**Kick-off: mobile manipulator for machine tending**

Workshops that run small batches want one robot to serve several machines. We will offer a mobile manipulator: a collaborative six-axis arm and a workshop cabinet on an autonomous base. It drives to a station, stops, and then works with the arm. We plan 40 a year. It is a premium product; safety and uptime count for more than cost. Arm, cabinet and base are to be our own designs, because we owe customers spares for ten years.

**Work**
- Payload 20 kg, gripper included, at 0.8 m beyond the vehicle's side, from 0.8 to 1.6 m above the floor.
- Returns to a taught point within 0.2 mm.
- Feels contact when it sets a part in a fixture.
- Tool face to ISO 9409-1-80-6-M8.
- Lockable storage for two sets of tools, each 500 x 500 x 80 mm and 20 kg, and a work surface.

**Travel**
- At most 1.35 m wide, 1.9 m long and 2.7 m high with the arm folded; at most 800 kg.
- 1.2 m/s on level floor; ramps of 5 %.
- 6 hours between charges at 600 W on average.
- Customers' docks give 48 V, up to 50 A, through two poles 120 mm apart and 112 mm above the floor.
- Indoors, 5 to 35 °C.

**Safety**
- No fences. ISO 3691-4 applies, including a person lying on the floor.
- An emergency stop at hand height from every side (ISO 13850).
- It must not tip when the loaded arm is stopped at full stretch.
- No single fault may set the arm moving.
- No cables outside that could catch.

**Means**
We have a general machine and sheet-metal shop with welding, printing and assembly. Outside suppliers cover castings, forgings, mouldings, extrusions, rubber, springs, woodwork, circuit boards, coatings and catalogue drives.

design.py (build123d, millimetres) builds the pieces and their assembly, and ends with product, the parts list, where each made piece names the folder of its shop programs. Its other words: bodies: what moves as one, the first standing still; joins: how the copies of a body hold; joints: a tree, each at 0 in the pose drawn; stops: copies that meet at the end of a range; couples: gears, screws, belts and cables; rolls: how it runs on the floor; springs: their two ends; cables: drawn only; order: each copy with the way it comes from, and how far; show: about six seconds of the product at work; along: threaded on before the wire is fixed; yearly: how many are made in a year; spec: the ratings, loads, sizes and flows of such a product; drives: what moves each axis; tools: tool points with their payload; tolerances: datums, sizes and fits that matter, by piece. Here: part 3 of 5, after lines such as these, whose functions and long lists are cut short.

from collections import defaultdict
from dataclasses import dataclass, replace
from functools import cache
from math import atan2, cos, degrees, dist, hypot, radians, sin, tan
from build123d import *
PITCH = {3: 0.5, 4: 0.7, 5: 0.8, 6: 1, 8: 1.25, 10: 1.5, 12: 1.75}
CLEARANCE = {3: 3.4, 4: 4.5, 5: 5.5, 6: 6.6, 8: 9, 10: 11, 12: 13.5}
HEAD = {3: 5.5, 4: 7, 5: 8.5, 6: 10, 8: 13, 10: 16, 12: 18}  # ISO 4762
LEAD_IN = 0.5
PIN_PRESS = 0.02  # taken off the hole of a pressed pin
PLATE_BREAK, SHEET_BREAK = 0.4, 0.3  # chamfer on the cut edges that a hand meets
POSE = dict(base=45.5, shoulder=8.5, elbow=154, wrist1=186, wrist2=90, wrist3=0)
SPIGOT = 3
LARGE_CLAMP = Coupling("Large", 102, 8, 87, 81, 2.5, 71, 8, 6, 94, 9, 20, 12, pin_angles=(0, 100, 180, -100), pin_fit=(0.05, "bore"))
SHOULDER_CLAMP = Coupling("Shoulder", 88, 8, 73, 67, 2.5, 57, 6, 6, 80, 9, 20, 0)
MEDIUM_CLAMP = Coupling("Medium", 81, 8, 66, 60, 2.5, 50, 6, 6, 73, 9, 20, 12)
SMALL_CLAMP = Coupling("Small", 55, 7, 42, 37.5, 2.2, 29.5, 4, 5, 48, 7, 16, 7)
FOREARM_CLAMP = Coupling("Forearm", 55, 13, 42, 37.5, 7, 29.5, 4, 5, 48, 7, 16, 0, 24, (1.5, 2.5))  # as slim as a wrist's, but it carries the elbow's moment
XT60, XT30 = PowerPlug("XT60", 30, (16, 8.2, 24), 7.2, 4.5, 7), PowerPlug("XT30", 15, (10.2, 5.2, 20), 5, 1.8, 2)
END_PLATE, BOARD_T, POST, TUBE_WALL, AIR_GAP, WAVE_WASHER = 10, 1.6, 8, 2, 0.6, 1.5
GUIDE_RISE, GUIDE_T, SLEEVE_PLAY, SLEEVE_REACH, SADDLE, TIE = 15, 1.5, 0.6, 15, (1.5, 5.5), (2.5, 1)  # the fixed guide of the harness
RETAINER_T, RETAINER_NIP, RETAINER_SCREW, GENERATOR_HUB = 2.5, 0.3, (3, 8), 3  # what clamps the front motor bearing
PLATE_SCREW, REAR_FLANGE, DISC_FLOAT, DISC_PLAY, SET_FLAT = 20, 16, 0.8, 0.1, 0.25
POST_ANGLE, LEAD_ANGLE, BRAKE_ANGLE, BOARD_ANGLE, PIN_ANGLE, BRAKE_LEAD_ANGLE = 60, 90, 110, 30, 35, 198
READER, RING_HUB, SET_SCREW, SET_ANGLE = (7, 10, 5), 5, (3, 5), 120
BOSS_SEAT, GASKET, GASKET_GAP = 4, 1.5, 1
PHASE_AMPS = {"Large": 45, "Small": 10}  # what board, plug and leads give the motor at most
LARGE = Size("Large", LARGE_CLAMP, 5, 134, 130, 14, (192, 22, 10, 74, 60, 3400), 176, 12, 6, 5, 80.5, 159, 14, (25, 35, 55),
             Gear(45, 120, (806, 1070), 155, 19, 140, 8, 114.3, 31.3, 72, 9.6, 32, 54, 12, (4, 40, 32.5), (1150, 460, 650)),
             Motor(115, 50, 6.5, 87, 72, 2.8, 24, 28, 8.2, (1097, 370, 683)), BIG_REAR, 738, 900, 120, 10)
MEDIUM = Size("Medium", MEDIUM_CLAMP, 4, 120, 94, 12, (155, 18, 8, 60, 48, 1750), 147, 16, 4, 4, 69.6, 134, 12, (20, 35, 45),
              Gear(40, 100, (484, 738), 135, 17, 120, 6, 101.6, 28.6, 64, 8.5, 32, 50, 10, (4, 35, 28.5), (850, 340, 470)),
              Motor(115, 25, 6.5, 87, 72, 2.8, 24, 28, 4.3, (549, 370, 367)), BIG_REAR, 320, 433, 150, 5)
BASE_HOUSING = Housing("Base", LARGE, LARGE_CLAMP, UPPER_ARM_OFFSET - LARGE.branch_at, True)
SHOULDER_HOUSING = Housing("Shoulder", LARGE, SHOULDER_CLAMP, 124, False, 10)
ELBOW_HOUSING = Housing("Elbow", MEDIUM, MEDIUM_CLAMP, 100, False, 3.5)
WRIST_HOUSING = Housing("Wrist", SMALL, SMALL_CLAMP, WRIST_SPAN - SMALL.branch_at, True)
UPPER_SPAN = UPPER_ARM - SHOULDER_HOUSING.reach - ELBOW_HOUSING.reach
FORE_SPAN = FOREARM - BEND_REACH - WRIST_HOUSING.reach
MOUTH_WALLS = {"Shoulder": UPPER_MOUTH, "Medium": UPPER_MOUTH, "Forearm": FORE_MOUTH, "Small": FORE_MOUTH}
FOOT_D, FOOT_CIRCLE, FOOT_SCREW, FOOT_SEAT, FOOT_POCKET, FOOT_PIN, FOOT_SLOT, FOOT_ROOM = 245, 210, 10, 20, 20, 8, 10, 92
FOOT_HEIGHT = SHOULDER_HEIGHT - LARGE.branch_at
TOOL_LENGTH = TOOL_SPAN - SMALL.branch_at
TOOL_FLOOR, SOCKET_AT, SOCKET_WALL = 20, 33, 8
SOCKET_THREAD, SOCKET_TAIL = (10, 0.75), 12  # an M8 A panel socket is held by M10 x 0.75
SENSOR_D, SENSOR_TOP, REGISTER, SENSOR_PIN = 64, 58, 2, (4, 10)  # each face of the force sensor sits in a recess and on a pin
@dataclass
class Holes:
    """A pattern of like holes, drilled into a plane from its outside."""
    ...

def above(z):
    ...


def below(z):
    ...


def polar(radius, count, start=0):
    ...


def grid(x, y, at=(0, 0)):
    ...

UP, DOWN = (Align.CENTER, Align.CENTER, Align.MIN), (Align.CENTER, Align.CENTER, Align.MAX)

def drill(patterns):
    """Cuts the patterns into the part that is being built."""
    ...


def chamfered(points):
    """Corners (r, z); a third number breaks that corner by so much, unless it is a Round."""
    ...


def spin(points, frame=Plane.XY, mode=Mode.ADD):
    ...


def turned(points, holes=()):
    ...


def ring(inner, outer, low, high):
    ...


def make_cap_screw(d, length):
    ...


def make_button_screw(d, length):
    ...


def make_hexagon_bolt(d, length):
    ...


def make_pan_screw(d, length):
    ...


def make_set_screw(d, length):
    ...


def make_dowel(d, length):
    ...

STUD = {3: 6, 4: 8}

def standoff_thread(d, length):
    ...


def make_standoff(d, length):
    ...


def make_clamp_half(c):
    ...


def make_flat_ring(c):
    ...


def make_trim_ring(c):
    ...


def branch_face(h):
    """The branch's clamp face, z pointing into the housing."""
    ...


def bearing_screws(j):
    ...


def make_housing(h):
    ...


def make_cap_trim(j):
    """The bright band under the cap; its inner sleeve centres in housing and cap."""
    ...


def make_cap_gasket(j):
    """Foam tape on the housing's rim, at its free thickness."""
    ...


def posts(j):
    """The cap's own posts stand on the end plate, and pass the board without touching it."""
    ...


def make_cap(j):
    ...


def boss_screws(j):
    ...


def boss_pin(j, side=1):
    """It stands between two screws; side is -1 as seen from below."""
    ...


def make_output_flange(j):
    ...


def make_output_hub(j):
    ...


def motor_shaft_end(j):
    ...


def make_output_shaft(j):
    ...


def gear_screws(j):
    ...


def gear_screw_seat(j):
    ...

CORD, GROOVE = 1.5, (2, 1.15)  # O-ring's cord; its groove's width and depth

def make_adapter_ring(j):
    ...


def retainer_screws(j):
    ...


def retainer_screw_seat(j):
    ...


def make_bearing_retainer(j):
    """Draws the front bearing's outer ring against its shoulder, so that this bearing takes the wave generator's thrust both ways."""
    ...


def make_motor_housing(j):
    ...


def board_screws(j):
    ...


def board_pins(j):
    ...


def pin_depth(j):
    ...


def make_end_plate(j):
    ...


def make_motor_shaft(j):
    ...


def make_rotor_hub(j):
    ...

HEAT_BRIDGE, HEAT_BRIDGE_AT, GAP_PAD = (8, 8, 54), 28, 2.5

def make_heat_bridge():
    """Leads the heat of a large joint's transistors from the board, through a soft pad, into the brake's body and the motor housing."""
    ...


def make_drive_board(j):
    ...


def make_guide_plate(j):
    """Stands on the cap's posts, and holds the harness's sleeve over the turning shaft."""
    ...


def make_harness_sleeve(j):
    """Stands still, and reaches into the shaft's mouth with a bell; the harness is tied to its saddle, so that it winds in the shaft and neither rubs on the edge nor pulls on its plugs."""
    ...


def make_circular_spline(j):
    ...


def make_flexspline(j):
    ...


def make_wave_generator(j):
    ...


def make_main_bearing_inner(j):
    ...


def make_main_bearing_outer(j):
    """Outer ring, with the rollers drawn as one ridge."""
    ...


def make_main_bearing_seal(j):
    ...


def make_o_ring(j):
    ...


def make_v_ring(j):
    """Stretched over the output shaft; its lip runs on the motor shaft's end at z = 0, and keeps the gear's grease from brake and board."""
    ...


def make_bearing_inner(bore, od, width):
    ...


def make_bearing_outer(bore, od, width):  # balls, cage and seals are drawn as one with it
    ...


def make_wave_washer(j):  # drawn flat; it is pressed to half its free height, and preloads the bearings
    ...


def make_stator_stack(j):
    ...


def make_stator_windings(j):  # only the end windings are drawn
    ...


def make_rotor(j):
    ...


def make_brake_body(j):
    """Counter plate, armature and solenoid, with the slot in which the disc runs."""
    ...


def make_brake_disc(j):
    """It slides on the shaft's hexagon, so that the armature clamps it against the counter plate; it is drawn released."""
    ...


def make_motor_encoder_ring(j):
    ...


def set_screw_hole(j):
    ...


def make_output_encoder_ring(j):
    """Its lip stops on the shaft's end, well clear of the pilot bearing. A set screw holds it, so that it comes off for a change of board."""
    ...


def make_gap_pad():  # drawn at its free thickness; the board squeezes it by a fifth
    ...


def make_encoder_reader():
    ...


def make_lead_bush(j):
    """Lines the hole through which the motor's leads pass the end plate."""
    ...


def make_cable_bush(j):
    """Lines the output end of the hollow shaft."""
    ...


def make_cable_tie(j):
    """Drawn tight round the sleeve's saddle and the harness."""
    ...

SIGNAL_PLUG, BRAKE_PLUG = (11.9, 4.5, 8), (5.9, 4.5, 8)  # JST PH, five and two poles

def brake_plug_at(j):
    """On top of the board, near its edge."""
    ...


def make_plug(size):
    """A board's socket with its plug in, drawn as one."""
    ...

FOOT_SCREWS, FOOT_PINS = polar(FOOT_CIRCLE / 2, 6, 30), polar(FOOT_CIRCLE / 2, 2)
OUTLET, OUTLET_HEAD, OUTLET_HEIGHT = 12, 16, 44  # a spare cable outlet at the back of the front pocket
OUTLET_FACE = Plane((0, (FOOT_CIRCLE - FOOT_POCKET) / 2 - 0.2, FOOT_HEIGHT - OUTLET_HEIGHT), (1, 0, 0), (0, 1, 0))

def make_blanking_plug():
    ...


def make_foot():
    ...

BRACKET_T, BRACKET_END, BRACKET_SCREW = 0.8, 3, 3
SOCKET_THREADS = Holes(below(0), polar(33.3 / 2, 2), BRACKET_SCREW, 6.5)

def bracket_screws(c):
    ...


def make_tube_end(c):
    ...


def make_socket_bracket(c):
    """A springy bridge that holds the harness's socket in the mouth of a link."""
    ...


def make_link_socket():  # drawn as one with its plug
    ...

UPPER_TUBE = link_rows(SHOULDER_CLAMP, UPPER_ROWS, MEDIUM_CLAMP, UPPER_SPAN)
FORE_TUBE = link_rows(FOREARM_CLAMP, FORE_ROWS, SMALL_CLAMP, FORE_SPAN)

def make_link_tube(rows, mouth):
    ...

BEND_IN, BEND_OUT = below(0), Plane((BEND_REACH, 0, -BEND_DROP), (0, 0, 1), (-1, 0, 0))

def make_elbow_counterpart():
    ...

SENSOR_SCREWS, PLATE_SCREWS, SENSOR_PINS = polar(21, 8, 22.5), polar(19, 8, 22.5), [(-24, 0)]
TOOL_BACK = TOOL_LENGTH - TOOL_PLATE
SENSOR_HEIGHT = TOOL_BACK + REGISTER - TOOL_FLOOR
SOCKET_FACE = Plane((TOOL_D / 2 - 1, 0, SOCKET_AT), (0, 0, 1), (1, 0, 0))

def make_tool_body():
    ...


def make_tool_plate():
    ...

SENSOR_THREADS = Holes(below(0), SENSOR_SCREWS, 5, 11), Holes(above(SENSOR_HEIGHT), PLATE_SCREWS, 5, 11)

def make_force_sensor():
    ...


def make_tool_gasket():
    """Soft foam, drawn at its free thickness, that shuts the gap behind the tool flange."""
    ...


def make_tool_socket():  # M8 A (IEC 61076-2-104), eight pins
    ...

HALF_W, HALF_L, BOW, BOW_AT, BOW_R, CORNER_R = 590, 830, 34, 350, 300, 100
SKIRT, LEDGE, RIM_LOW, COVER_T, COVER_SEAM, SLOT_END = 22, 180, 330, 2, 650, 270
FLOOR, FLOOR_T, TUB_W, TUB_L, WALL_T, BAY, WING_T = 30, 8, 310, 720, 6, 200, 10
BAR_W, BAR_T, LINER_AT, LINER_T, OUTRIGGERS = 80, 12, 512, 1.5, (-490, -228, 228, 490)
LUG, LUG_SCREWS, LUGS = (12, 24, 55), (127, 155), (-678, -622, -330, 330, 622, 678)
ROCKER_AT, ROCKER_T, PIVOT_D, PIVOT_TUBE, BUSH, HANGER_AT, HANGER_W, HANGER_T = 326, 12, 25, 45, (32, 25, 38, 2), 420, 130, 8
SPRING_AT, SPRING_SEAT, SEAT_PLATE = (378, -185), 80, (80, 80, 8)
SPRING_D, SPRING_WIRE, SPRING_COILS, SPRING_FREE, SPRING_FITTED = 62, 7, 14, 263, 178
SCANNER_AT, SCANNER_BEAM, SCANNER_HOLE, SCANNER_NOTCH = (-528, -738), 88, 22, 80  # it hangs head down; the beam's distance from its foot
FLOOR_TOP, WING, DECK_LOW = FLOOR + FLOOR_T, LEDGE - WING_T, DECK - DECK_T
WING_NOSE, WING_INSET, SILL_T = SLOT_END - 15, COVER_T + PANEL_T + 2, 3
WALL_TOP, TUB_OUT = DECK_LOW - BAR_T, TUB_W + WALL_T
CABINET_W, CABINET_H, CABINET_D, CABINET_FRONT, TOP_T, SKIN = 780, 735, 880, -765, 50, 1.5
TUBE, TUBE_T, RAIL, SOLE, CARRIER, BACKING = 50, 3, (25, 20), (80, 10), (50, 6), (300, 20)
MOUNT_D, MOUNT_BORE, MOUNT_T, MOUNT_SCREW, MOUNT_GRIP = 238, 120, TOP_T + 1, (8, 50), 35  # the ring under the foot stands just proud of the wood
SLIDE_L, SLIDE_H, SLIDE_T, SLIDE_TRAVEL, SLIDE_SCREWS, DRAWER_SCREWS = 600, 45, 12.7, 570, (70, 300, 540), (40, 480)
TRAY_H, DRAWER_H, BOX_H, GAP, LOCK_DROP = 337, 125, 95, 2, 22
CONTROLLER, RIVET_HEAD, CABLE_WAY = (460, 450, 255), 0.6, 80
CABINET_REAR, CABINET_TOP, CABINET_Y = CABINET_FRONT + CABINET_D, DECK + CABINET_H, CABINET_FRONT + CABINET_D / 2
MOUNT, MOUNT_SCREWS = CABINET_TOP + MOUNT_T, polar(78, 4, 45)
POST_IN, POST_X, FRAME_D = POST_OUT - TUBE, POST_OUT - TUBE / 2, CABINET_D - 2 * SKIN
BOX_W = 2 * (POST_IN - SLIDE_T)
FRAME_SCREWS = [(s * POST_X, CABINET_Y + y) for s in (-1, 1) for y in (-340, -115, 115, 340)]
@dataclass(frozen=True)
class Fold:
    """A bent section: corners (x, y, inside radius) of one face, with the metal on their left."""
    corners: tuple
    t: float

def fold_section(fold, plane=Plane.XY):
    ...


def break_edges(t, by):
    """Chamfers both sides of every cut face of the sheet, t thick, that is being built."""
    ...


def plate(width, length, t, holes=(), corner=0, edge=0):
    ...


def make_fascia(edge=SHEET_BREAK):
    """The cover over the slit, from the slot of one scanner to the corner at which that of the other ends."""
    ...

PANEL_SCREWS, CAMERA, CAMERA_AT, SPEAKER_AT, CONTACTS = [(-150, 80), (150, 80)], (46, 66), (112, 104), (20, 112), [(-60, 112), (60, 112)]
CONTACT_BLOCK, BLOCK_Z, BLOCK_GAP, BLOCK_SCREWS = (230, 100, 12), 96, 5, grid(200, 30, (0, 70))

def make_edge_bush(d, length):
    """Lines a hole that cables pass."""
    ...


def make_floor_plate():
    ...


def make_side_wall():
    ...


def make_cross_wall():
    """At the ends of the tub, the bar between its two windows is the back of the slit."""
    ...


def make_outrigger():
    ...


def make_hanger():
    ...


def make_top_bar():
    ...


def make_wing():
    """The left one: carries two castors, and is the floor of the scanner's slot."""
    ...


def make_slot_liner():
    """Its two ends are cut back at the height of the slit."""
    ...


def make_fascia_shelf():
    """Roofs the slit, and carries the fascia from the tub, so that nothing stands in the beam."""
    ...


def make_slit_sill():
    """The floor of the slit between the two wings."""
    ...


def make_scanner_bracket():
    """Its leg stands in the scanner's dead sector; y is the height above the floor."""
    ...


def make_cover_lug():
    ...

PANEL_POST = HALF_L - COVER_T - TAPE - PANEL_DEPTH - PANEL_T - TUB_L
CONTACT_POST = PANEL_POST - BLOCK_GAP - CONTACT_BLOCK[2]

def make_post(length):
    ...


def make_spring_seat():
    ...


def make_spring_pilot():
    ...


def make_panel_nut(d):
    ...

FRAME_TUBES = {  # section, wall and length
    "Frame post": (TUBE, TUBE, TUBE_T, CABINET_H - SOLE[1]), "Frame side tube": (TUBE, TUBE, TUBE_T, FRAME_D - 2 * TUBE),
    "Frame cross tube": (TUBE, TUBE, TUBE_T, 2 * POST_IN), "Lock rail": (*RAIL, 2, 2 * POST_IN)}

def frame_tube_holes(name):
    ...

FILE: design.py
@cache
def make_frame_tube(name):
    w, h, wall, length = FRAME_TUBES[name]
    with BuildPart() as tube:
        with BuildSketch():
            RectangleRounded(w, h, 1.5 * wall)
            RectangleRounded(w - 2 * wall, h - 2 * wall, wall / 2, mode=Mode.SUBTRACT)
        extrude(amount=length / 2, both=True)
        drill(frame_tube_holes(name))
    return tube.part


@cache
def make_sole_bar():
    return plate(SOLE[0], FRAME_D, SOLE[1], [Holes(above(SOLE[1]), [((SOLE[0] - TUBE) / 2, y - CABINET_Y) for x, y in FRAME_SCREWS if x > 0], CLEARANCE[10], SOLE[1])], 4)


SLIDE_FRONT = CABINET_REAR - SKIN - 2


@cache
def make_slide_carrier():
    return plate(FRAME_D - 2 * TUBE, CARRIER[0], CARRIER[1], [Holes(above(CARRIER[1]), [(SLIDE_FRONT - u - CABINET_Y, 0) for u in SLIDE_SCREWS], 6, CARRIER[1])])


TOP_SCREWS, TOP_LUG = grid(2 * POST_IN - 60, FRAME_D - 2 * TUBE - 60), 60


def backing_holes():
    top = above(BACKING[1])
    return [Holes(top, [(0, 0)], CABLE_WAY, BACKING[1]), Holes(top, FOOT_SCREWS, FOOT_SCREW, BACKING[1], "tap"), Holes(top, MOUNT_SCREWS, MOUNT_SCREW[0], BACKING[1], "tap")]


@cache
def make_backing_plate():
    return plate(2 * POST_IN, BACKING[0], BACKING[1], backing_holes(), 6)


@cache
def make_top_lug():
    return plate(TOP_LUG, TOP_LUG, 5, [Holes(above(5), [(0, 0)], 7.5, 5)], 5)


def mount_ring_profile():
    return [(r, z, 1) for r, z in ring(MOUNT_BORE / 2, MOUNT_D / 2, 0, MOUNT_T)]


def mount_ring_holes():
    top, d = above(MOUNT_T), MOUNT_SCREW[0]
    return [Holes(top, FOOT_SCREWS, CLEARANCE[FOOT_SCREW], MOUNT_T), Holes(top, MOUNT_SCREWS, HEAD[d] + 2, MOUNT_T - MOUNT_GRIP, "flat", False), Holes(top, MOUNT_SCREWS, CLEARANCE[d], MOUNT_T),
            Holes(top, FOOT_PINS, FOOT_PIN - PIN_PRESS, 12, "ream", False), Holes(top, bracket_screws(LARGE_CLAMP), BRACKET_SCREW, 8.5, "tap", False)]


@cache
def make_mount_ring():
    """The arm's seat, with both pin holes in one turned face. Its own screws keep it in place when the arm is off."""
    return turned(mount_ring_profile(), mount_ring_holes())


def worktop_holes():
    return [Holes(below(0), [(0, 0)], MOUNT_D + 4, TOP_T), Holes(below(0), TOP_SCREWS, 4.2, 38, through=False)]


@cache
def make_worktop():
    return plate(CABINET_W, CABINET_D, TOP_T, worktop_holes(), 3)


# Drawers and tray: drawn with the front's inside at z = 0 and the slides at y = 0.
BOX = Fold(((-BOX_W / 2, BOX_H - 30), (-BOX_W / 2, -30, SKIN), (BOX_W / 2, -30, SKIN), (BOX_W / 2, BOX_H - 30)), SKIN)
SLIDE_RISE, CONTROLLER_Y = 40, -300
CONTROLLER_SCREWS = grid(400, 390, (0, CONTROLLER_Y))


@cache
def make_drawer_box(tray):
    """Its z runs into the cabinet."""
    with BuildPart() as box:
        extrude(fold_section(BOX), SLIDE_L, dir=(0, 0, 1))
        for side in (-1, 1):
            drill([Holes(Plane((side * BOX_W / 2, 0, 0), (0, 0, 1), (side, 0, 0)), [(u + 2, 0) for u in DRAWER_SCREWS], CLEARANCE[4], SKIN)])
        if tray:
            drill([Holes(Plane((0, -30, 0), (1, 0, 0), (0, -1, 0)), [(x, -y) for x, y in CONTROLLER_SCREWS], CLEARANCE[6], SKIN)])
    return box.part


@cache
def make_drawer_back():
    return plate(BOX_W - 2 * SKIN, BOX_H - SKIN, SKIN, corner=2)


PULL_SCREWS, PULL_DROP, PULL_L = (-250, 250), 50, 600
PULL = chamfered([(0, -8), (8, -8, 1), (8, 4), (30, 4), (30, -14, 1), (33, -14, 1), (33, 8, 2), (0, 8)])
PENDANT_AT, PENDANT_THREAD, PENDANT_TAIL = (-150, 170), 16, 15  # M12 A (IEC 61076-2-101) socket for the hand-held pendant with its stop and enabling switch
LOCK_D, LOCK_FLATS, LOCK_L, CAM_OFFSET, CAM_PLAY = 19, 16, 20, 4, 0.8  # cam lock 19 x 20


@cache
def make_drawer_front(high):
    """Its y runs up from its lower edge."""
    with BuildPart() as front:
        with BuildSketch():
            RectangleRounded(2 * (POST_IN - GAP), high, 2, align=(Align.CENTER, Align.MIN))
        extrude(amount=SKIN)
        break_edges(SKIN, SHEET_BREAK)
        with BuildSketch(), Locations((0, high - LOCK_DROP)):  # the flats keep the lock from turning
            Circle(LOCK_D / 2 + 0.15)
            Rectangle(LOCK_FLATS + 0.3, 2 * LOCK_D, mode=Mode.INTERSECT)
        extrude(amount=SKIN, mode=Mode.SUBTRACT)
        drill([Holes(above(SKIN), [(x, high - PULL_DROP) for x in PULL_SCREWS], CLEARANCE[4], SKIN)])
        if high == TRAY_H:
            drill([Holes(above(SKIN), [PENDANT_AT], PENDANT_THREAD + 0.2, SKIN)])
    return front.part


@cache
def make_pendant_socket():  # drawn as one with the plug that bridges its stop loop while no pendant is in
    stem = PENDANT_THREAD / 2
    return turned([(0, -PENDANT_TAIL), (stem, -PENDANT_TAIL, LEAD_IN), (stem, 0), (10, 0), (10, 4, LEAD_IN), (7.5, 4), (7.5, 24, 1), (0, 24)])


def pull_holes():
    return [Holes(Plane((0, 0, 0), (0, 0, 1), (-1, 0, 0)), [(z, 0) for z in PULL_SCREWS], 4, 8, "tap")]


@cache
def make_pull():
    with BuildPart() as pull:
        with BuildSketch():
            Polygon(*PULL, align=None)
        extrude(amount=PULL_L / 2, both=True)
        drill(pull_holes())
    return pull.part


RAIL_HOLES = Holes(below(0), [(u, 0) for u in SLIDE_SCREWS], 5, 6)


@cache
def make_slide_cabinet_rail():
    """x runs into the cabinet, z toward the drawer. The middle rail, which follows the drawer half way, isn't drawn."""
    with BuildPart() as rail:
        Box(SLIDE_L, SLIDE_H, SLIDE_T - 1.5, align=(Align.MIN, Align.CENTER, Align.MIN))
        with Locations((0, 0, 1.2)):
            Box(SLIDE_L - 2, SLIDE_H - 10, SLIDE_T, align=(Align.MIN, Align.CENTER, Align.MIN), mode=Mode.SUBTRACT)
        with Locations((SLIDE_L - SLIDE_TRAVEL - 6, 11, 1.2)):  # stop
            Box(2, 6, 4, align=(Align.MIN, Align.CENTER, Align.MIN))
        with Locations(*RAIL_HOLES.points):  # press nuts
            Cylinder(4.5, RAIL_HOLES.depth, align=UP)
        drill([RAIL_HOLES])
    return rail.part


SLIDE_HOLES = Holes(above(SLIDE_T), [(u, 0) for u in DRAWER_SCREWS], 4, 6)


@cache
def make_slide_drawer_rail():
    with BuildPart() as rail:
        with Locations((0, 0, SLIDE_T)):
            Box(SLIDE_L - 2, SLIDE_H - 10.1, 6, align=(Align.MIN, Align.CENTER, Align.MAX))
        with Locations((SLIDE_L - 4, 11, 2.2)):  # stop
            Box(2, 6, 5, align=(Align.MIN, Align.CENTER, Align.MIN))
        drill([SLIDE_HOLES])
    return rail.part


CAM_ROOT = LOCK_L + 0.2
CAM_BACK = CAM_ROOT + CAM_OFFSET

@cache
def make_lock_barrel():
    with BuildPart() as barrel:
        spin(ring(6.55, LOCK_D / 2, -LOCK_L, 0))
        Box(LOCK_FLATS, LOCK_D, LOCK_L, align=DOWN, mode=Mode.INTERSECT)
        spin([(6.55, 0), (11.5, 0), (11.5, 2.5, 1), (6.55, 2.5)])
    return barrel.part


@cache
def make_lock_plug():
    with BuildPart() as plug:
        spin(ring(0, 6.5, -CAM_ROOT, 2.5))
        with BuildSketch(Plane.YZ):  # the cranked cam
            Polygon((-8, -CAM_ROOT), (-8, -CAM_ROOT - 2), (10, -CAM_ROOT - 2), (10, -CAM_BACK - 2), (35, -CAM_BACK - 2), (35, -CAM_BACK), (12, -CAM_BACK), (12, -CAM_ROOT), align=None)
        extrude(amount=8, both=True)
        with Locations((0, 0, 2.5)):  # keyway
            Box(2, 8, 10, align=DOWN, mode=Mode.SUBTRACT)
    return plug.part


CONTROLLER_HOLES = Holes(below(0), grid(400, 390), 6, 14)


@cache
def make_arm_controller():
    with BuildPart() as box:
        Box(*CONTROLLER, align=UP)
        fillet(box.edges().filter_by(Axis.Z), 12)
        drill([CONTROLLER_HOLES])
    return box.part


# ---------------------------------------------------------------- layout: what is made or bought, and where each copy stands
PIECES, MAKERS, PLACES, BODIES = {}, {}, defaultdict(list), defaultdict(list, base=[])
JOINS, JOINTS, COUPLES, DRIVES, STOPS, SPRINGS, CABLES = [], [], [], [], [], [], []
X, Y, Z, HERE = Vector(1, 0, 0), Vector(0, 1, 0), Vector(0, 0, 1), Location()
ENDS = (HERE, Rot(0, 0, 180))
ALUMINIUM, CASTING, STEEL, SHEET = "aluminium 6061-T6", "aluminium A356", "mild steel S235", "steel DC01"  # all castings are ordered in temper T6
GREY, DARK, PALE, BRIGHT, BLACK, BLUE = "#6d6c6e paint", "#5c5853 paint", "#a29c95 paint", "#d4d4d6 paint", "#0b0d14 paint", "#3c6c9e paint"


def made(name, material, finish, maker, *sizes, folder=None, **more):
    PIECES[name], MAKERS[name] = {"folder": folder or name.lower().replace(" ", "_"), "material": material, "finish": finish, **more}, (maker, sizes)
    return name


def bought(name, what, material, finish, grams, maker, *sizes, **more):
    PIECES[name], MAKERS[name] = {"bought": what, "material": material, "finish": finish, "grams": grams, **more}, (maker, sizes)
    return name


def standard(name, what, maker, *sizes, **more):
    PIECES[name], MAKERS[name] = {"bought": what, **more}, (maker, sizes)
    return name


def place(name, at=HERE, body="base"):
    PLACES[name].append(at)
    BODIES[body].append(f"{name}-{len(PLACES[name])}")
    return BODIES[body][-1]


def copies(name):
    maker, sizes = MAKERS[name]
    return [at * maker(*sizes) for at in PLACES[name]]


def point(at, *p):
    return [round(v, 3) for v in (at * Pos(*p)).position]


def way(at, direction):
    return [round(v, 6) for v in (at * Pos(direction)).position - at.position]


def frame(origin, x, z):
    return Location(Plane(origin, x, z))


def put(things, at=HERE, direction=Z, travel=60):
    return {"put": [things] if isinstance(things, str) else things, "from": way(at, direction), "travel": travel}


def bring(things, at, *moves):
    """A step of several straight moves, listed from the place outward."""
    return {"put": [things] if isinstance(things, str) else things, "path": [way(at, move) for move in moves]}


def first(*things):
    return {"put": list(things)}


def group(name, steps, at=HERE, direction=Z, travel=60):
    return [{"group": name, "steps": steps}, put("@" + name, at, direction, travel)]


def join(how, one, *others):
    JOINS.extend([one, other, how] for other in others)


def thread(male, d, pitch, low, high):
    return {"male": male, "d": d, "pitch": pitch, "from": low, "to": high}


def tapped(*patterns):
    return [thread(False, h.d, h.pitch, point(h.plane.location, x, y, 0), point(h.plane.location, x, y, -h.depth)) for h in patterns for x, y in h.points]


SCREWS = {"Cap screw": ("ISO4762 M", make_cap_screw), "Button screw": ("ISO7380 M", make_button_screw), "Hexagon bolt": ("ISO4017 M", make_hexagon_bolt), "Tapping screw": ("TAPPING ", make_pan_screw)}


def screws(d, length, face, points, body="base", kind="Cap screw", patch=False, travel=None):
    """A step that drives screws whose heads bear on the face. Those of covers, which come off for service, have a patch in place of a liquid lock."""
    norm, maker = SCREWS[kind]
    locked = "" if kind == "Tapping screw" else ", nylon lock patch" if patch else ", thread lock"
    name = standard(f"{kind} {norm.split(' ')[1]}{d}x{length}{locked}", f"{norm}{d}x{length}", maker, d, length, **({"finish": "blackened steel"} if d > 4 else {}))
    return put([place(name, face * Pos(x, y), body) for x, y in points], face, Z, travel or length + 2)


def dowel(d, length, at, body="base"):
    return place(standard(f"Dowel pin {d}x{length}", f"ISO2338 {d}x{length}", make_dowel, d, length), at, body)


def edge_bush(d, length, face, host):
    """A step that bonds a bush into a cable's hole."""
    bush = place(bought(f"Edge bush {d}x{length}", f"flanged cable guard bush for a {d} hole, {length} long", "PA6", "black plastic", round(d * (length + 4) / 270, 1), make_edge_bush, d, length), face)
    join("glue", host, bush)
    return put(bush, face, Z, length + 2)


def panel_nut(d, at, body="base"):
    return place(bought(f"Panel nut M{d}", f"panel nut M{d} x 1.5", "brass", "nickel", d // 4, make_panel_nut, d, threads=[thread(False, d, 1.5, [0, 0, 0], [0, 0, -3.5])]), at, body)


def joint(name, on, at, span=None, kind="hinge", moves=None, **more):
    JOINTS.append({"name": name, "type": kind, "on": on, "moves": moves or name, "at": point(at, 0, 0, 0), "axis": way(at, Z), **({"range": span} if span else {}), **more})


def run(body, at, corners, bend):
    """Points of a cable that runs from corner to corner, with a bend at each."""
    corners, out = [Vector(c) for c in corners], []
    ways = [(b - a).normalized() for a, b in zip(corners, corners[1:])]
    out.append((corners[0], ways[0]))
    for corner, coming, going in zip(corners[1:], ways, ways[1:]):
        half = radians(coming.get_angle(going)) / 2
        leg = bend * tan(half)
        out += [(corner - coming * leg, coming), (corner + (going - coming).normalized() * (bend / cos(half) - bend), (coming + going).normalized()), (corner + going * leg, going)]
    out.append((corners[-1], ways[-1]))
    return [[body, point(at, p), way(at, w)] for k, (p, w) in enumerate(out) if k == 0 or (p - out[k - 1][0]).length > 0.5]


def cable(d, *runs, finish="black rubber"):
    CABLES.append({"d": d, "finish": finish, "through": [p for r in runs for p in r]})


# ---------------------------------------------------------------- the arm
FLIP = Rot(180, 0, 0)


def build_joint(name, housing, at, out, link, next_link):
    """One joint as a group. at: its housing, out: its output; link and next_link are the bodies of these two."""
    j, rotor = housing.size, name + " rotor"
    g, m, r, size = j.gear, j.motor, j.rear, j.name
    up = lambda z: at * Pos(0, 0, z)
    down = lambda z: at * below(z).location
    gear = f"strain wave reducer, high-torque cup component set {g.size}, {g.ratio} to 1, {g.limits[0]} N m on average, {g.limits[1]} N m peak, hollow wave generator"
    motor = f"frameless torque motor {m.od} x {m.stack}, bore {m.bore}, {m.torque} N m, 48 V"
    main = f"sealed crossed roller bearing {g.bore} x {j.bearing[0]} x {j.bearing[1]} for strain wave gear {g.size}"
    brake = f"spring-applied solenoid brake {j.brake} N m, 48 V, {r.brake[0]} x {r.brake[1]}, floating disc with a hexagon bore of {r.hexagon}"

    def ball_bearing(kind, sizes, z, outside, inside):
        bore, od, width = sizes
        unit, grams = f"sealed thin section ball bearing {bore} x {od} x {width}", (od ** 2 - bore ** 2) * width / 230
        return [place(bought(f"{r.name} {kind} bearing outer ring", unit, "bearing steel", "steel", round(0.6 * grams), make_bearing_outer, *sizes), up(z), outside),
                place(bought(f"{r.name} {kind} bearing inner ring", unit, "bearing steel", "steel", round(0.4 * grams), make_bearing_inner, *sizes), up(z), inside)]

    case = place(made(housing.name + " housing", CASTING, GREY, make_housing, housing), at, link)
    motor_housing = place(made(size + " motor housing", ALUMINIUM, "aluminium", make_motor_housing, j), at, link)
    end_plate = place(made(r.name + " end plate", ALUMINIUM, "aluminium", make_end_plate, j), up(j.back), link)
    retainer = place(made(r.name + " bearing retainer", STEEL, "blackened steel", make_bearing_retainer, j), up(j.front + 10), link)
    adapter = place(made(size + " adapter ring", ALUMINIUM, "aluminium", make_adapter_ring, j), at, link)
    shaft = place(made(size + " motor shaft", "alloy steel 42CrMo4", "blackened steel", make_motor_shaft, j), at, rotor)
    rotor_hub = place(made(size + " rotor hub", ALUMINIUM, "aluminium", make_rotor_hub, j), at, rotor)
    flange = place(made(size + " output flange", "aluminium 7075-T6", "aluminium", make_output_flange, j), out, next_link)
    hub = place(made(size + " output hub", "steel C45", "blackened steel", make_output_hub, j), out, next_link)
    tube = place(made(size + " output shaft", "stainless steel 304", "stainless steel", make_output_shaft, j), at * Rot(0, 0, SET_ANGLE), next_link)
    board = place(made(r.name + " drive board", "FR4", "green", make_drive_board, j), up(j.board), link)
    guide = place(made(r.name + " guide plate", "aluminium 5052-H32", "aluminium", make_guide_plate, j), up(j.guide), link)
    sleeve = place(made(r.name + " harness sleeve", "PA12", "white plastic", make_harness_sleeve, j), up(j.guide + GUIDE_T), link)
    trim = place(made(size + " cap trim", "PA12", BRIGHT, make_cap_trim, j), at, link)
    cap = place(made(size + " cap", "PA12", DARK, make_cap, j), at, link)
    gasket = place(bought(size + " cap gasket", f"self-adhesive foam sealing tape {j.wall - 0.5:g} x {GASKET}", "foam", "black", j.radius / 100, make_cap_gasket, j), at, link)

    stack = place(bought(size + " motor stator", motor, "laminated silicon steel", "steel", m.grams[0], make_stator_stack, j), up(j.stack), link)
    windings = place(bought(size + " motor windings", motor, "copper, potted", "copper", m.grams[1], make_stator_windings, j), up(j.stack), link)
    magnets = place(bought(size + " motor rotor", motor, "steel ring with neodymium magnets", "nickel", m.grams[2], make_rotor, j), up(j.stack), rotor)
    spline = place(bought(size + " circular spline", gear, "cast iron", "grey steel", g.grams[0], make_circular_spline, j), at, link)
    flexspline = place(bought(size + " flexspline", gear, "alloy steel", "bright steel", g.grams[1], make_flexspline, j), out, next_link)
    generator = place(bought(size + " wave generator", gear, "bearing steel", "bright steel", g.grams[2], make_wave_generator, j), at, rotor)
    outer = place(bought(size + " main bearing outer ring", main, "bearing steel", "steel", round(0.55 * j.bearing[5]), make_main_bearing_outer, j), at, link)
    inner = place(bought(size + " main bearing inner ring", main, "bearing steel", "steel", round(0.45 * j.bearing[5]), make_main_bearing_inner, j), out, next_link)
    lip_seal = place(bought(size + " main bearing lip seal", main, "rubber NBR", "black rubber", round(j.bearing[4] / 15), make_main_bearing_seal, j), at, link)
    o_ring = place(standard(size + " O-ring", f"ORING {j.seal}x{CORD}", make_o_ring, j), up(j.cup + GROOVE[1] / 2), link)
    v_ring = place(bought(r.name + " V-ring", f"V-ring seal V-{r.tube}A", "rubber NBR", "black rubber", r.tube / 12, make_v_ring, j), out * Pos(0, 0, j.spline), next_link)
    balls = [ball_bearing("motor", r.bearing, z, link, rotor) for z in (j.front + 3, j.back)]
    pilot = ball_bearing("pilot", r.pilot, motor_shaft_end(j) - r.pilot[2], rotor, next_link)
    washer = place(bought(r.name + " wave washer", f"wave washer for a {r.bearing[1]} bearing seat, free height {2 * WAVE_WASHER:g}", "spring steel", "steel", 1, make_wave_washer, j, flexible=True), up(j.back + r.bearing[2]), link)
    brake_body = place(bought(size + " brake body", brake, "steel, copper", "zinc steel", round(0.87 * r.brake[4]), make_brake_body, j), up(j.plate), link)
    disc = place(bought(size + " brake disc", brake, "steel with friction lining", "grey steel", round(0.13 * r.brake[4]), make_brake_disc, j), up(j.plate), rotor)
    motor_ring = place(bought(r.name + " motor encoder ring", f"magnetic encoder ring {r.rings[0]}, bore {r.ring_seat}, 16384 steps", "steel", "dark grey", r.rings[0] // 2, make_motor_encoder_ring, j), up(j.plate + r.brake[1] + 1), rotor)
    ring_at, hole = up(j.board + BOARD_T + 1) * Rot(0, 0, SET_ANGLE), set_screw_hole(j)
    output_ring = place(bought(r.name + " output encoder ring", f"magnetic encoder ring {r.rings[1]} on a hub, bore {r.pilot[0]}, absolute 20 bit", "aluminium, bonded magnet", "dark grey", r.rings[1] // 2, make_output_encoder_ring, j, threads=tapped(hole)), ring_at, next_link)
    set_at = ring_at * hole.plane.offset((r.pilot[0] - r.rings[1]) / 2 - SET_FLAT + SET_SCREW[1]).location
    set_screw = place(standard("Set screw M{}x{}, nylon lock patch".format(*SET_SCREW), "ISO4026 M{}x{}".format(*SET_SCREW), make_set_screw, *SET_SCREW), set_at, next_link)
    reader = bought("Encoder reader", "magnetic encoder reader module, 3.3 V, SPI", "epoxy", "black plastic", 1, make_encoder_reader)
    readers = [place(reader, up(j.board) * Rot(0, 0, -90) * Pos(r.rings[0] / 2 + 0.5, 0, -READER[2]), link), place(reader, up(j.board + BOARD_T) * Rot(0, 0, -90) * Pos(r.rings[1] / 2 + 0.5, 0, 0), link)]
    lead = polar(r.lead_at, 1, LEAD_ANGLE)[0]
    lead_bush = place(bought(r.name + " lead bush", f"insulating cable bush for a {r.leads + 1.5:g} hole", "PA6", "black plastic", 0.3, make_lead_bush, j), up(j.back) * Pos(*lead), link)
    cable_bush = place(bought(size + " cable bush", f"cable guard bush for a {r.tube - 2 * TUBE_WALL} bore, {j.cup - 5} long", "PA6", "black plastic", 2, make_cable_bush, j), out, next_link)
    tie = place(bought(r.name + " cable tie", f"cable tie {TIE[0]} x 100, nylon, 80 N", "PA6", "black plastic", 0.3, make_cable_tie, j, flexible=True), up(j.guide + GUIDE_T + SADDLE[1] - 2), link)

    def power_plug(name, fuse=0):
        what = f"keyed plug and board socket {r.power.name}, 48 V {r.power.amps} A" + f", with a {fuse} A fuse in its plus lead" * bool(fuse)
        return bought(name + " harness plug", what, "PA6", "yellow plastic", r.power.grams, make_plug, r.power.size)

    onward = power_plug("Tool", 3) if next_link == "tool" else power_plug("Forearm", XT30.amps) if j is MEDIUM else power_plug(r.name)
    signal = bought("Signal plug", "keyed plug and board socket JST PH, five poles, 100 V 2 A", "PA6", "white plastic", 0.6, make_plug, SIGNAL_PLUG)
    brake_plug = bought("Brake plug", "keyed plug and board socket JST PH, two poles, 100 V 2 A", "PA6", "white plastic", 0.3, make_plug, BRAKE_PLUG)
    sockets = [*((kind, (x, r.rows[0])) for kind, x in zip((onward, power_plug(r.name)), r.plugs)), *((signal, (x, r.rows[1])) for x in r.plugs), (brake_plug, brake_plug_at(j))]
    plugs = [place(kind, up(j.board + BOARD_T) * Pos(spot) * Rot(0, 0, 90), link) for kind, spot in sockets]
    motor_plug = place(bought(r.name + " motor plug", f"keyed plug and socket, three poles of {max(15, PHASE_AMPS[r.name])} A and a signal pair", "PA6", "white plastic", 1.5 * r.leads, make_plug, r.motor_plug),
                       up(j.board) * Pos(lead[0], lead[1] + r.motor_plug[1] / 4) * Rot(0, 180, 0), link)

    cooling = []
    if j is LARGE:
        bridge_at = up(j.plate + r.brake[1] + HEAT_BRIDGE[1] / 2) * Pos(0, HEAT_BRIDGE_AT)
        bridge = place(made("Heat bridge", ALUMINIUM, "aluminium", make_heat_bridge), bridge_at * frame((0, 0, 0), Y, X), link)
        pad = place(bought("Gap pad", f"self-adhesive thermal gap pad {GAP_PAD} thick, 6 W/mK, insulating", "silicone", "grey rubber", 3, make_gap_pad), bridge_at * Pos(0, 0, HEAT_BRIDGE[1] / 2), link)
        join("glue", bridge, brake_body, pad)
        cooling = [put(piece, at, Z, 100) for piece in (bridge, pad)]

    def standoffs(length, z, points):
        name = bought(f"Standoff M{r.screw}x{length}", f"male-female hexagon standoff M{r.screw} x {length} + {STUD[r.screw]}, brass", "brass", "nickel", round(r.screw ** 2 * length / 48), make_standoff, r.screw, length,
                      threads=[thread(True, r.screw, PITCH[r.screw], [0, 0, 0], [0, 0, -STUD[r.screw]]), *tapped(standoff_thread(r.screw, length))])
        return put([place(name, up(z) * Pos(x, y), link) for x, y in points], at, Z, 12)

    pins = [dowel(j.out.pin, 2 * j.out.pin, out * Pos(x, y, -j.out.pin), next_link) for x, y in j.out.pins]
    clock = dowel(*g.pin[:2], out * Pos(*boss_pin(j)[0], j.flange - 4), next_link)
    locators = [dowel(*r.pin, up(j.plate - pin_depth(j)) * Pos(spot), link) for spot in board_pins(j)]
    for how, one, others in (("glue", motor_housing, [stack]), ("glue", rotor_hub, [shaft, magnets]), ("glue", shaft, [motor_ring]), ("glue", hub, [tube, cable_bush]), ("glue", end_plate, [lead_bush]),
                             ("glue", cap, [trim]), ("glue", case, [gasket]), ("press", flange, pins), ("press", hub, [clock]), ("press", shaft, [generator, balls[0][1], balls[1][1], pilot[0]]),
                             ("press", end_plate, locators), ("glue", guide, [sleeve]), ("tie", tie, [sleeve]), ("solder", board, [*readers, *plugs, motor_plug])):
        join(how, one, *others)
    join("press", tube, v_ring)  # it grips by its own stretch
    COUPLES.append({"follows": rotor, "drive": name, "ratio": g.ratio if j is LARGE else -g.ratio, "between": [generator, flexspline], "unit": True})
    DRIVES.append({"joint": name, "by": [stack, magnets], "rated": j.rated, "peak": j.peak, "speed": j.speed, "brake": True})
    joint(rotor, link, at)
    cable(r.leads, run(link, at, [(*lead, j.back - 2.2), (*lead, j.board - r.motor_plug[2])], 0), finish="yellow plastic")  # the three phases and the thermistor's pair, drawn as one
    (root,), (edge,), low, high = polar(r.brake[0] / 2, 1, BRAKE_LEAD_ANGLE), polar(r.board + 2, 1, BRAKE_LEAD_ANGLE), j.plate + r.brake[1] - 3, j.board + BOARD_T + BRAKE_PLUG[2]
    corners = [(*root, low), (*edge, low), (*edge, high + 5.5), (*brake_plug_at(j), high + 5.5), (*brake_plug_at(j), high)]
    cable(1.5, run(link, at, corners, 4.7), finish="red plastic")  # the brake's two leads, drawn as one

    # Bearings and wave generator are pressed on while the shaft's other end is open and stands on the press.
    # The front bearing is clamped by both rings; the rear one floats on its wave washer, and the pilot bearing on the output shaft.
    # The two splines are meshed in the open; the wave generator enters them last, and is turned while the gear's screws are tightened.
    far = j.plate + 20
    drive = [first(motor_housing), put(balls[0], at, Z, far), put(retainer, at, Z, far), screws(*RETAINER_SCREW, down(retainer_screw_seat(j)), [(x, -y) for x, y in retainer_screws(j)], link),
             put([stack, windings], at, Z, far),
             *group(name + " rotor", [first(shaft), put(rotor_hub, at, Z, far), put(magnets, at, Z, far)], at, Z, far),
             put(balls[1], at, Z, 50), put(washer, at, Z, 50), *group(name + " end plate", [first(end_plate), put(locators, at, Z, 10)], at, Z, 50), put(lead_bush, at, Z, 15), screws(r.screw, PLATE_SCREW, up(j.plate), polar(r.post_at, 3), link),
             put(generator, at, -Z, 30), put(pilot, at, Z, 10)]
    output = [first(hub), put(clock, at, -Z, 50), put(tube, at, Z, 60), put(v_ring, at, Z, j.board), put(cable_bush, at, -Z, 40), put(flexspline, at, -Z, j.front)]
    cartridge = [first(adapter), put(spline, at, Z, 30), *group(name + " output", output, at, -Z, j.board + 10), *group(name + " drive", drive, at, Z, j.board),
                 screws(g.screw, j.lengths[1], down(gear_screw_seat(j)), gear_screws(j), link), put(o_ring, at, -Z, 40), put([outer, inner, lip_seal], at, -Z, 40)]
    return {"group": name, "steps": [
        first(case), *group(name + " cartridge", cartridge, at, -Z, j.board + 10),
        screws(j.screw, j.lengths[0], down(j.cup - j.bearing[2]), bearing_screws(j), link),
        put(flange, at, -Z, 20), screws(g.boss_screw, j.lengths[2], out * below(BOSS_SEAT).location, boss_screws(j), next_link), put(pins, at, -Z, 10),
        put([brake_body, disc], at, Z, 120), screws(r.screw, r.brake[3], up(j.plate + r.brake[1]), polar(r.brake[2], 3, BRAKE_ANGLE), link), put(motor_ring, at, Z, 100), *cooling,
        standoffs(r.standoff, j.plate, board_screws(j)), standoffs(j.guide - j.plate, j.plate, posts(j)),
        *group(name + " board", [first(board), put([readers[0], motor_plug], at, -Z, 10), put([readers[1], *plugs], at, Z, 10)], at, Z, 90), screws(r.screw, 8, up(j.board + BOARD_T), board_screws(j), link, patch=True),
        put(output_ring, at, Z, 80), put(set_screw, set_at, Z, 10), *group(name + " guide", [first(guide), put(sleeve, at, Z, 20), put(tie, at, Z, 10)], at, Z, 80), standoffs(POST, j.guide + GUIDE_T, posts(j)),
        put(gasket, at, Z, 130), *group(name + " lid", [first(cap), put(trim, at, -Z, 20)], at, Z, 130), screws(r.screw, 8, up(j.post + 3), posts(j), link, patch=True)]}


def close_clamp(c, at, body, *flanges, narrow=False):
    """Steps that close a coupling whose faces meet at the frame; in a narrow place the first half comes along the axis."""
    halves = [place(made(c.name + " clamp half", "aluminium 7075-T6", "aluminium", make_clamp_half, c), at * end, body) for end in ENDS]
    band = place(made(c.name + " flat ring", "rubber EPDM", "black rubber", make_flat_ring, c), at, body)
    for half in halves:
        join("clamp", half, *flanges)
    return [bring(halves[0], at, Y * 2 * c.radius, *[Z * 300] * narrow), put(halves[1], at, -Y, 2 * c.radius),
            *(screws(c.screw, c.screw_length, at * end * frame((0, c.screw_seat, 0), X, Y), [(c.screw_at, 0)], body, travel=c.radius * 0.8) for end in ENDS),
            {"put": [band], "in_place": "opened"}]  # the flat ring is one closed band: it waits on the neighbouring link, and is stretched over the clamp


def trim_ring(c, face, body, casting, finish=BRIGHT):
    """face: the female flange's, z pointing into the casting."""
    name = made(c.name + " trim ring" + (", grey" if finish == GREY else ""), "PA12", finish, make_trim_ring, c, folder=c.name.lower() + "_trim_ring")
    ring_ = place(name, face * Pos(0, 0, c.shoulder), body)
    join("glue", ring_, casting)
    return put(ring_, face, -Z, 40)


def fit_socket(name, c, mouth, body):
    """Steps that screw the harness's socket, on its bracket, across a mouth."""
    seat = mouth * Pos(0, 0, BRACKET_T)
    bracket = place(made(c.name + " socket bracket", "stainless spring steel 301", "stainless steel", make_socket_bracket, c), mouth, body)
    socket = place(bought("Link socket", "D-sub socket 7W2 with its plug and slide lock, 48 V, two contacts of 40 A and five of 5 A", "zinc steel, PBT", "zinc steel", 28, make_link_socket, threads=tapped(SOCKET_THREADS)), seat, body)
    fixing = screws(BRACKET_SCREW, 6, mouth * FLIP, SOCKET_THREADS.points, body)
    return [*group(name + " socket", [first(bracket), put(socket, mouth, Z, 20), fixing], mouth, Z, 20), screws(BRACKET_SCREW, 8, seat, bracket_screws(c), body)]


def build_link(name, rows, ends, at, far, body, finish):
    """A cast tube with a turned end welded into each bored mouth; one jig then places both pin holes. z runs along it, from at to the branch at far."""
    tube = place(made(name, CASTING, finish, make_link_tube, rows, MOUTH_WALLS[ends[0].name]), at, body)
    steps, flanges = [first(tube)], []
    for c, face in zip(ends, (at, far * FLIP)):
        flanges.append(place(made(c.name + " tube end", ALUMINIUM, finish, make_tube_end, c), face, body))
        join("weld", tube, flanges[-1])  # TIG, through the whole wall onto the pilot, and dressed flush
        steps.append(put(flanges[-1], face, -Z, 20))
    for c, face, flange in zip(ends, (at, far * FLIP), flanges):
        pin = dowel(c.pin, 2 * c.pin, face * Pos(c.pin_at, 0, -c.pin), body)
        join("press", flange, pin)
        steps.append(put(pin, face, -Z, 10))
    return group(name.lower(), steps + fit_socket(name.lower(), ends[0], at * below(-SPIGOT).location, body), at, Z, 30), flanges


def branch(housing):
    return branch_face(housing).location


FOOT_AT = Pos(0, CABINET_Y, MOUNT + FOOT_HEIGHT) * FLIP
J1_OUT = FOOT_AT * FLIP
J1 = J1_OUT * Rot(0, 0, POSE["base"])
J2_OUT = J1 * branch(BASE_HOUSING) * FLIP
J2 = J2_OUT * Rot(0, 0, -POSE["shoulder"])
UPPER_AT = J2 * branch(SHOULDER_HOUSING) * FLIP
J3 = UPPER_AT * Pos(0, 0, UPPER_SPAN) * branch(ELBOW_HOUSING).inverse()
J3_OUT = J3 * Rot(0, 0, 180 - POSE["elbow"])
FORE_AT = J3_OUT * BEND_OUT.location * FLIP
J4 = FORE_AT * Pos(0, 0, FORE_SPAN) * Rot(0, 0, 180) * branch(WRIST_HOUSING).inverse()
J4_OUT = J4 * Rot(0, 0, 180 + POSE["wrist1"])
J5 = J4_OUT * FLIP * branch(WRIST_HOUSING).inverse()
J5_OUT = J5 * Rot(0, 0, 180 + POSE["wrist2"])
J6 = J5_OUT * FLIP * branch(WRIST_HOUSING).inverse()
J6_OUT = J6 * Rot(0, 0, POSE["wrist3"])
TOOL_AT = J6_OUT * FLIP
TOOL_FACE = TOOL_AT * Pos(0, 0, TOOL_LENGTH)


def build_arm():
    foot = place(made("Foot", ALUMINIUM, "aluminium", make_foot), FOOT_AT)
    outlet = FOOT_AT * OUTLET_FACE.location
    plug = place(bought("Blanking plug", f"push-in blanking plug for a {OUTLET} hole", "rubber EPDM", "black rubber", 1.3, make_blanking_plug), outlet)
    join("press", foot, plug)
    steps = [put(foot), screws(FOOT_SCREW, 90, FOOT_AT * below(FOOT_HEIGHT - FOOT_SEAT).location, FOOT_SCREWS), put(plug, outlet, Z, 30)]
    last = lambda name: f"{name}-{len(PLACES[name])}"

    def mount(name, housing, at, out, link, next_link, toward):
        return [build_joint(name, housing, at, out, link, next_link), put("@" + name, *toward, 40)]

    steps += mount("base joint", BASE_HOUSING, J1, J1_OUT, "shoulder link", "base", (J1, Z))
    steps += close_clamp(LARGE_CLAMP, J1_OUT, "base", foot, last("Large output flange"))
    steps += [trim_ring(LARGE_CLAMP, J1 * branch(BASE_HOUSING), "shoulder link", "Base housing-1")]
    steps += mount("shoulder", SHOULDER_HOUSING, J2, J2_OUT, "upper arm", "shoulder link", (J2, Z))
    steps += close_clamp(LARGE_CLAMP, J2_OUT, "shoulder link", "Base housing-1", last("Large output flange"))

    link, ends = build_link("Upper arm tube", UPPER_TUBE, (SHOULDER_CLAMP, MEDIUM_CLAMP), UPPER_AT, J3 * branch(ELBOW_HOUSING), "upper arm", "#847d76 paint")
    steps += link + close_clamp(SHOULDER_CLAMP, UPPER_AT, "upper arm", "Shoulder housing-1", ends[0])
    steps += mount("elbow", ELBOW_HOUSING, J3, J3_OUT, "upper arm", "forearm", (UPPER_AT, Z))
    steps += close_clamp(MEDIUM_CLAMP, J3 * branch(ELBOW_HOUSING), "upper arm", "Elbow housing-1", ends[1])

    bend = place(made("Elbow counterpart", CASTING, PALE, make_elbow_counterpart), J3_OUT, "forearm")
    steps += group("counterpart", [first(bend), trim_ring(MEDIUM_CLAMP, J3_OUT * FLIP, "forearm", bend)], J3, -Z, 30)
    steps += close_clamp(MEDIUM_CLAMP, J3_OUT, "forearm", bend, last("Medium output flange"))
    link, ends = build_link("Forearm tube", FORE_TUBE, (FOREARM_CLAMP, SMALL_CLAMP), FORE_AT, J4 * branch(WRIST_HOUSING), "forearm", DARK)
    steps += link + close_clamp(FOREARM_CLAMP, FORE_AT, "forearm", bend, ends[0])

    flange = ends[1]
    for name, at, out, link, next_link in (("wrist 1", J4, J4_OUT, "forearm", "wrist 1 link"), ("wrist 2", J5, J5_OUT, "wrist 1 link", "wrist 2 link"), ("wrist 3", J6, J6_OUT, "wrist 2 link", "tool")):
        face = at * branch(WRIST_HOUSING)
        built, move = mount(name, WRIST_HOUSING, at, out, link, next_link, (face, Z))
        built["steps"].append(trim_ring(SMALL_CLAMP, face, link, last("Wrist housing"), GREY if at is J4 else BRIGHT))
        steps += [built, move, *close_clamp(SMALL_CLAMP, face, link, last("Wrist housing"), flange, narrow=at is J5)]
        flange = last("Small output flange")

    body = place(made("Tool flange body", ALUMINIUM, "aluminium", make_tool_body), TOOL_AT, "tool")
    sensor = place(bought("Force sensor", "six-axis force sensor 500 N, 50 N m, with overload stops for 3000 N, 150 N m, and tool interface", "aluminium", "aluminium", 190, make_force_sensor,
                          threads=tapped(*SENSOR_THREADS)), TOOL_AT * Pos(0, 0, TOOL_FLOOR), "tool")
    pins = [dowel(*SENSOR_PIN, TOOL_AT * Pos(*SENSOR_PINS[0], TOOL_FLOOR + z - SENSOR_PIN[1] / 2), "tool") for z in (0, SENSOR_HEIGHT)]
    gasket = place(bought("Tool flange gasket", f"self-adhesive foam sealing tape 3 x {GASKET}", "foam", "black", 0.4, make_tool_gasket), TOOL_AT * Pos(0, 0, TOOL_BACK - GASKET_GAP), "tool")
    face = place(made("Tool flange", ALUMINIUM, "aluminium", make_tool_plate), TOOL_AT * Pos(0, 0, TOOL_BACK), "tool")
    socket = place(bought("Tool socket", "panel socket M8 A, 8 pins, 24 V, front mount M{} x {}".format(*SOCKET_THREAD), "brass", "nickel", 7, make_tool_socket,
                          threads=[thread(True, *SOCKET_THREAD, [0, 0, 0], [0, 0, -SOCKET_TAIL])]), TOOL_AT * SOCKET_FACE.location, "tool")
    join("press", body, pins[0])
    join("press", face, pins[1])
    join("glue", body, gasket)
    steps += group("tool flange", [first(body), put(socket, TOOL_AT, X, 15), put(pins[0], TOOL_AT, Z, 40), put(sensor, TOOL_AT, Z, 40), screws(5, 14, TOOL_AT * below(TOOL_FLOOR - 6).location, SENSOR_SCREWS, "tool"),
                                   put(gasket, TOOL_AT, Z, 10), *group("tool face", [first(face), put(pins[1], TOOL_AT, -Z, 10)], TOOL_AT, Z, 20), screws(5, 14, TOOL_FACE * Pos(0, 0, -12.5), PLATE_SCREWS, "tool")], TOOL_AT, Z, 30)
    steps[-1] = bring("@tool flange", TOOL_AT, Z * 30, Y * -250)
    return steps + close_clamp(SMALL_CLAMP, TOOL_AT, "tool", body, flange)


AXES = (("base joint", "base", "shoulder link", J1, POSE["base"]), ("shoulder", "shoulder link", "upper arm", J2, -POSE["shoulder"]), ("elbow", "upper arm", "forearm", J3, -POSE["elbow"]),
        ("wrist 1", "forearm", "wrist 1 link", J4, POSE["wrist1"]), ("wrist 2", "wrist 1 link", "wrist 2 link", J5, POSE["wrist2"]), ("wrist 3", "wrist 2 link", "tool", J6, POSE["wrist3"]))
for name_, on_, moves_, at_, angle_ in AXES:  # each turns once round either way from its zero; the controller keeps the arm off itself, off the cabinet and off the stop post
    joint(name_, on_, at_, [-360 - angle_, 360 - angle_], moves=moves_)


# ---------------------------------------------------------------- the base
def standing(x):
    """Frame of a plate that runs along the vehicle, its underside at x."""
    return frame((x, 0, 0), Y, X)


def beside(hand, x, t):
    """Frame of such a plate, t thick, whose inner face is x to the right (1) or left (-1) of the middle."""
    return standing(x if hand > 0 else -x - t)


def across(y):
    """Frame of a plate that runs across the vehicle, its underside at y, facing the front."""
    return frame((0, y, 0), X, -Y)


SCANNER = Pos(SCANNER_AT) * Rot(0, 0, 45)  # x points into its dead sector

def build_chassis():
    steel = lambda name, maker, at, *sizes: place(made(name, STEEL, "black paint", maker, *sizes), at)
    floor = steel("Floor plate", make_floor_plate, Pos(0, 0, FLOOR))
    sides = [steel("Side wall", make_side_wall, beside(hand, TUB_W, WALL_T)) for hand in (1, -1)]
    crosses = [steel("Cross wall", make_cross_wall, end * across(y)) for end in ENDS for y in (WALL_T - TUB_L, -BAY)]
    join("weld", floor, *sides, *crosses)
    steps = [first(floor), put(sides), put(crosses, travel=400)]
    for end, hand, side, wall in zip(ENDS, (1, -1), sides, crosses[::2]):
        wing = steel("Wing", make_wing, ENDS[end is ENDS[0]])
        hanger = steel("Hanger", make_hanger, beside(hand, HANGER_AT, HANGER_T))
        spring_top = Pos(hand * SPRING_AT[0], SPRING_AT[1], SPRING_SEAT + SPRING_FITTED)
        seat, pilot = steel("Spring seat", make_spring_seat, spring_top), steel("Spring pilot", make_spring_pilot, spring_top * FLIP)
        bracket = steel("Scanner bracket", make_scanner_bracket, ENDS[end is ENDS[0]] * SCANNER * across(0))
        lugs = [steel("Cover lug", make_cover_lug, end * standing(HALF_W - COVER_T - LUG[0]) * Pos(y, WING - LUG[2] / 2)) for y in LUGS]
        riggers = [steel("Outrigger", make_outrigger, end * across(y + WALL_T / 2)) for y in OUTRIGGERS]
        liner = place(made("Slot liner", SHEET, "black paint", make_slot_liner), ENDS[end is ENDS[0]])
        bar = steel("Top bar", make_top_bar, Pos(0, 0, WALL_TOP + BAR_T / 2) * Rot(0, 180 * ENDS.index(end), 0) * Pos(TUB_W + BAR_W / 2 - 6, 0, -BAR_T / 2))
        spacers = [steel("Panel post", make_post, end * across(-TUB_L) * Pos(spot), PANEL_POST) for spot in PANEL_SCREWS]
        spacers += [steel("Contact post", make_post, end * across(-TUB_L) * Pos(spot), CONTACT_POST) for spot in BLOCK_SCREWS if hand < 0]
        join("weld", side, wing, bar, *crosses, *riggers)
        join("weld", wing, hanger, bracket, liner, *lugs, *riggers)
        join("weld", seat, pilot, riggers[1 if hand > 0 else 2])
        join("weld", wall, *spacers)
        steps += [put(wing, end, Z, 220), put([hanger, *lugs], end, -Z, 20), put([bracket, *riggers], end, Z, 20), put(seat, HERE, Y, 20), put(pilot, end, -Z, 20), put(liner, end, Z, 220), put(bar), put(spacers, end, -Y, 20)]
    for end, wall in zip(ENDS, crosses[::2]):
        shelf, fascia = steel("Fascia shelf", make_fascia_shelf, end), place(made("Fascia", SHEET, BLACK, make_fascia), end)
        sill = steel("Slit sill", make_slit_sill, end * Pos((TUB_OUT - WING_NOSE) / 2, (WING_INSET - HALF_L - TUB_L) / 2, LEDGE - SILL_T))
        join("weld", sill, wall, "Wing-1", "Wing-2")
        join("weld", shelf, wall, fascia)
        steps += [put(sill, end, Z, 240), put(shelf, end, Z, 220), put(fascia, end, -Y, 140)]
    return [{"group": "chassis", "steps": steps}, first("@chassis")]
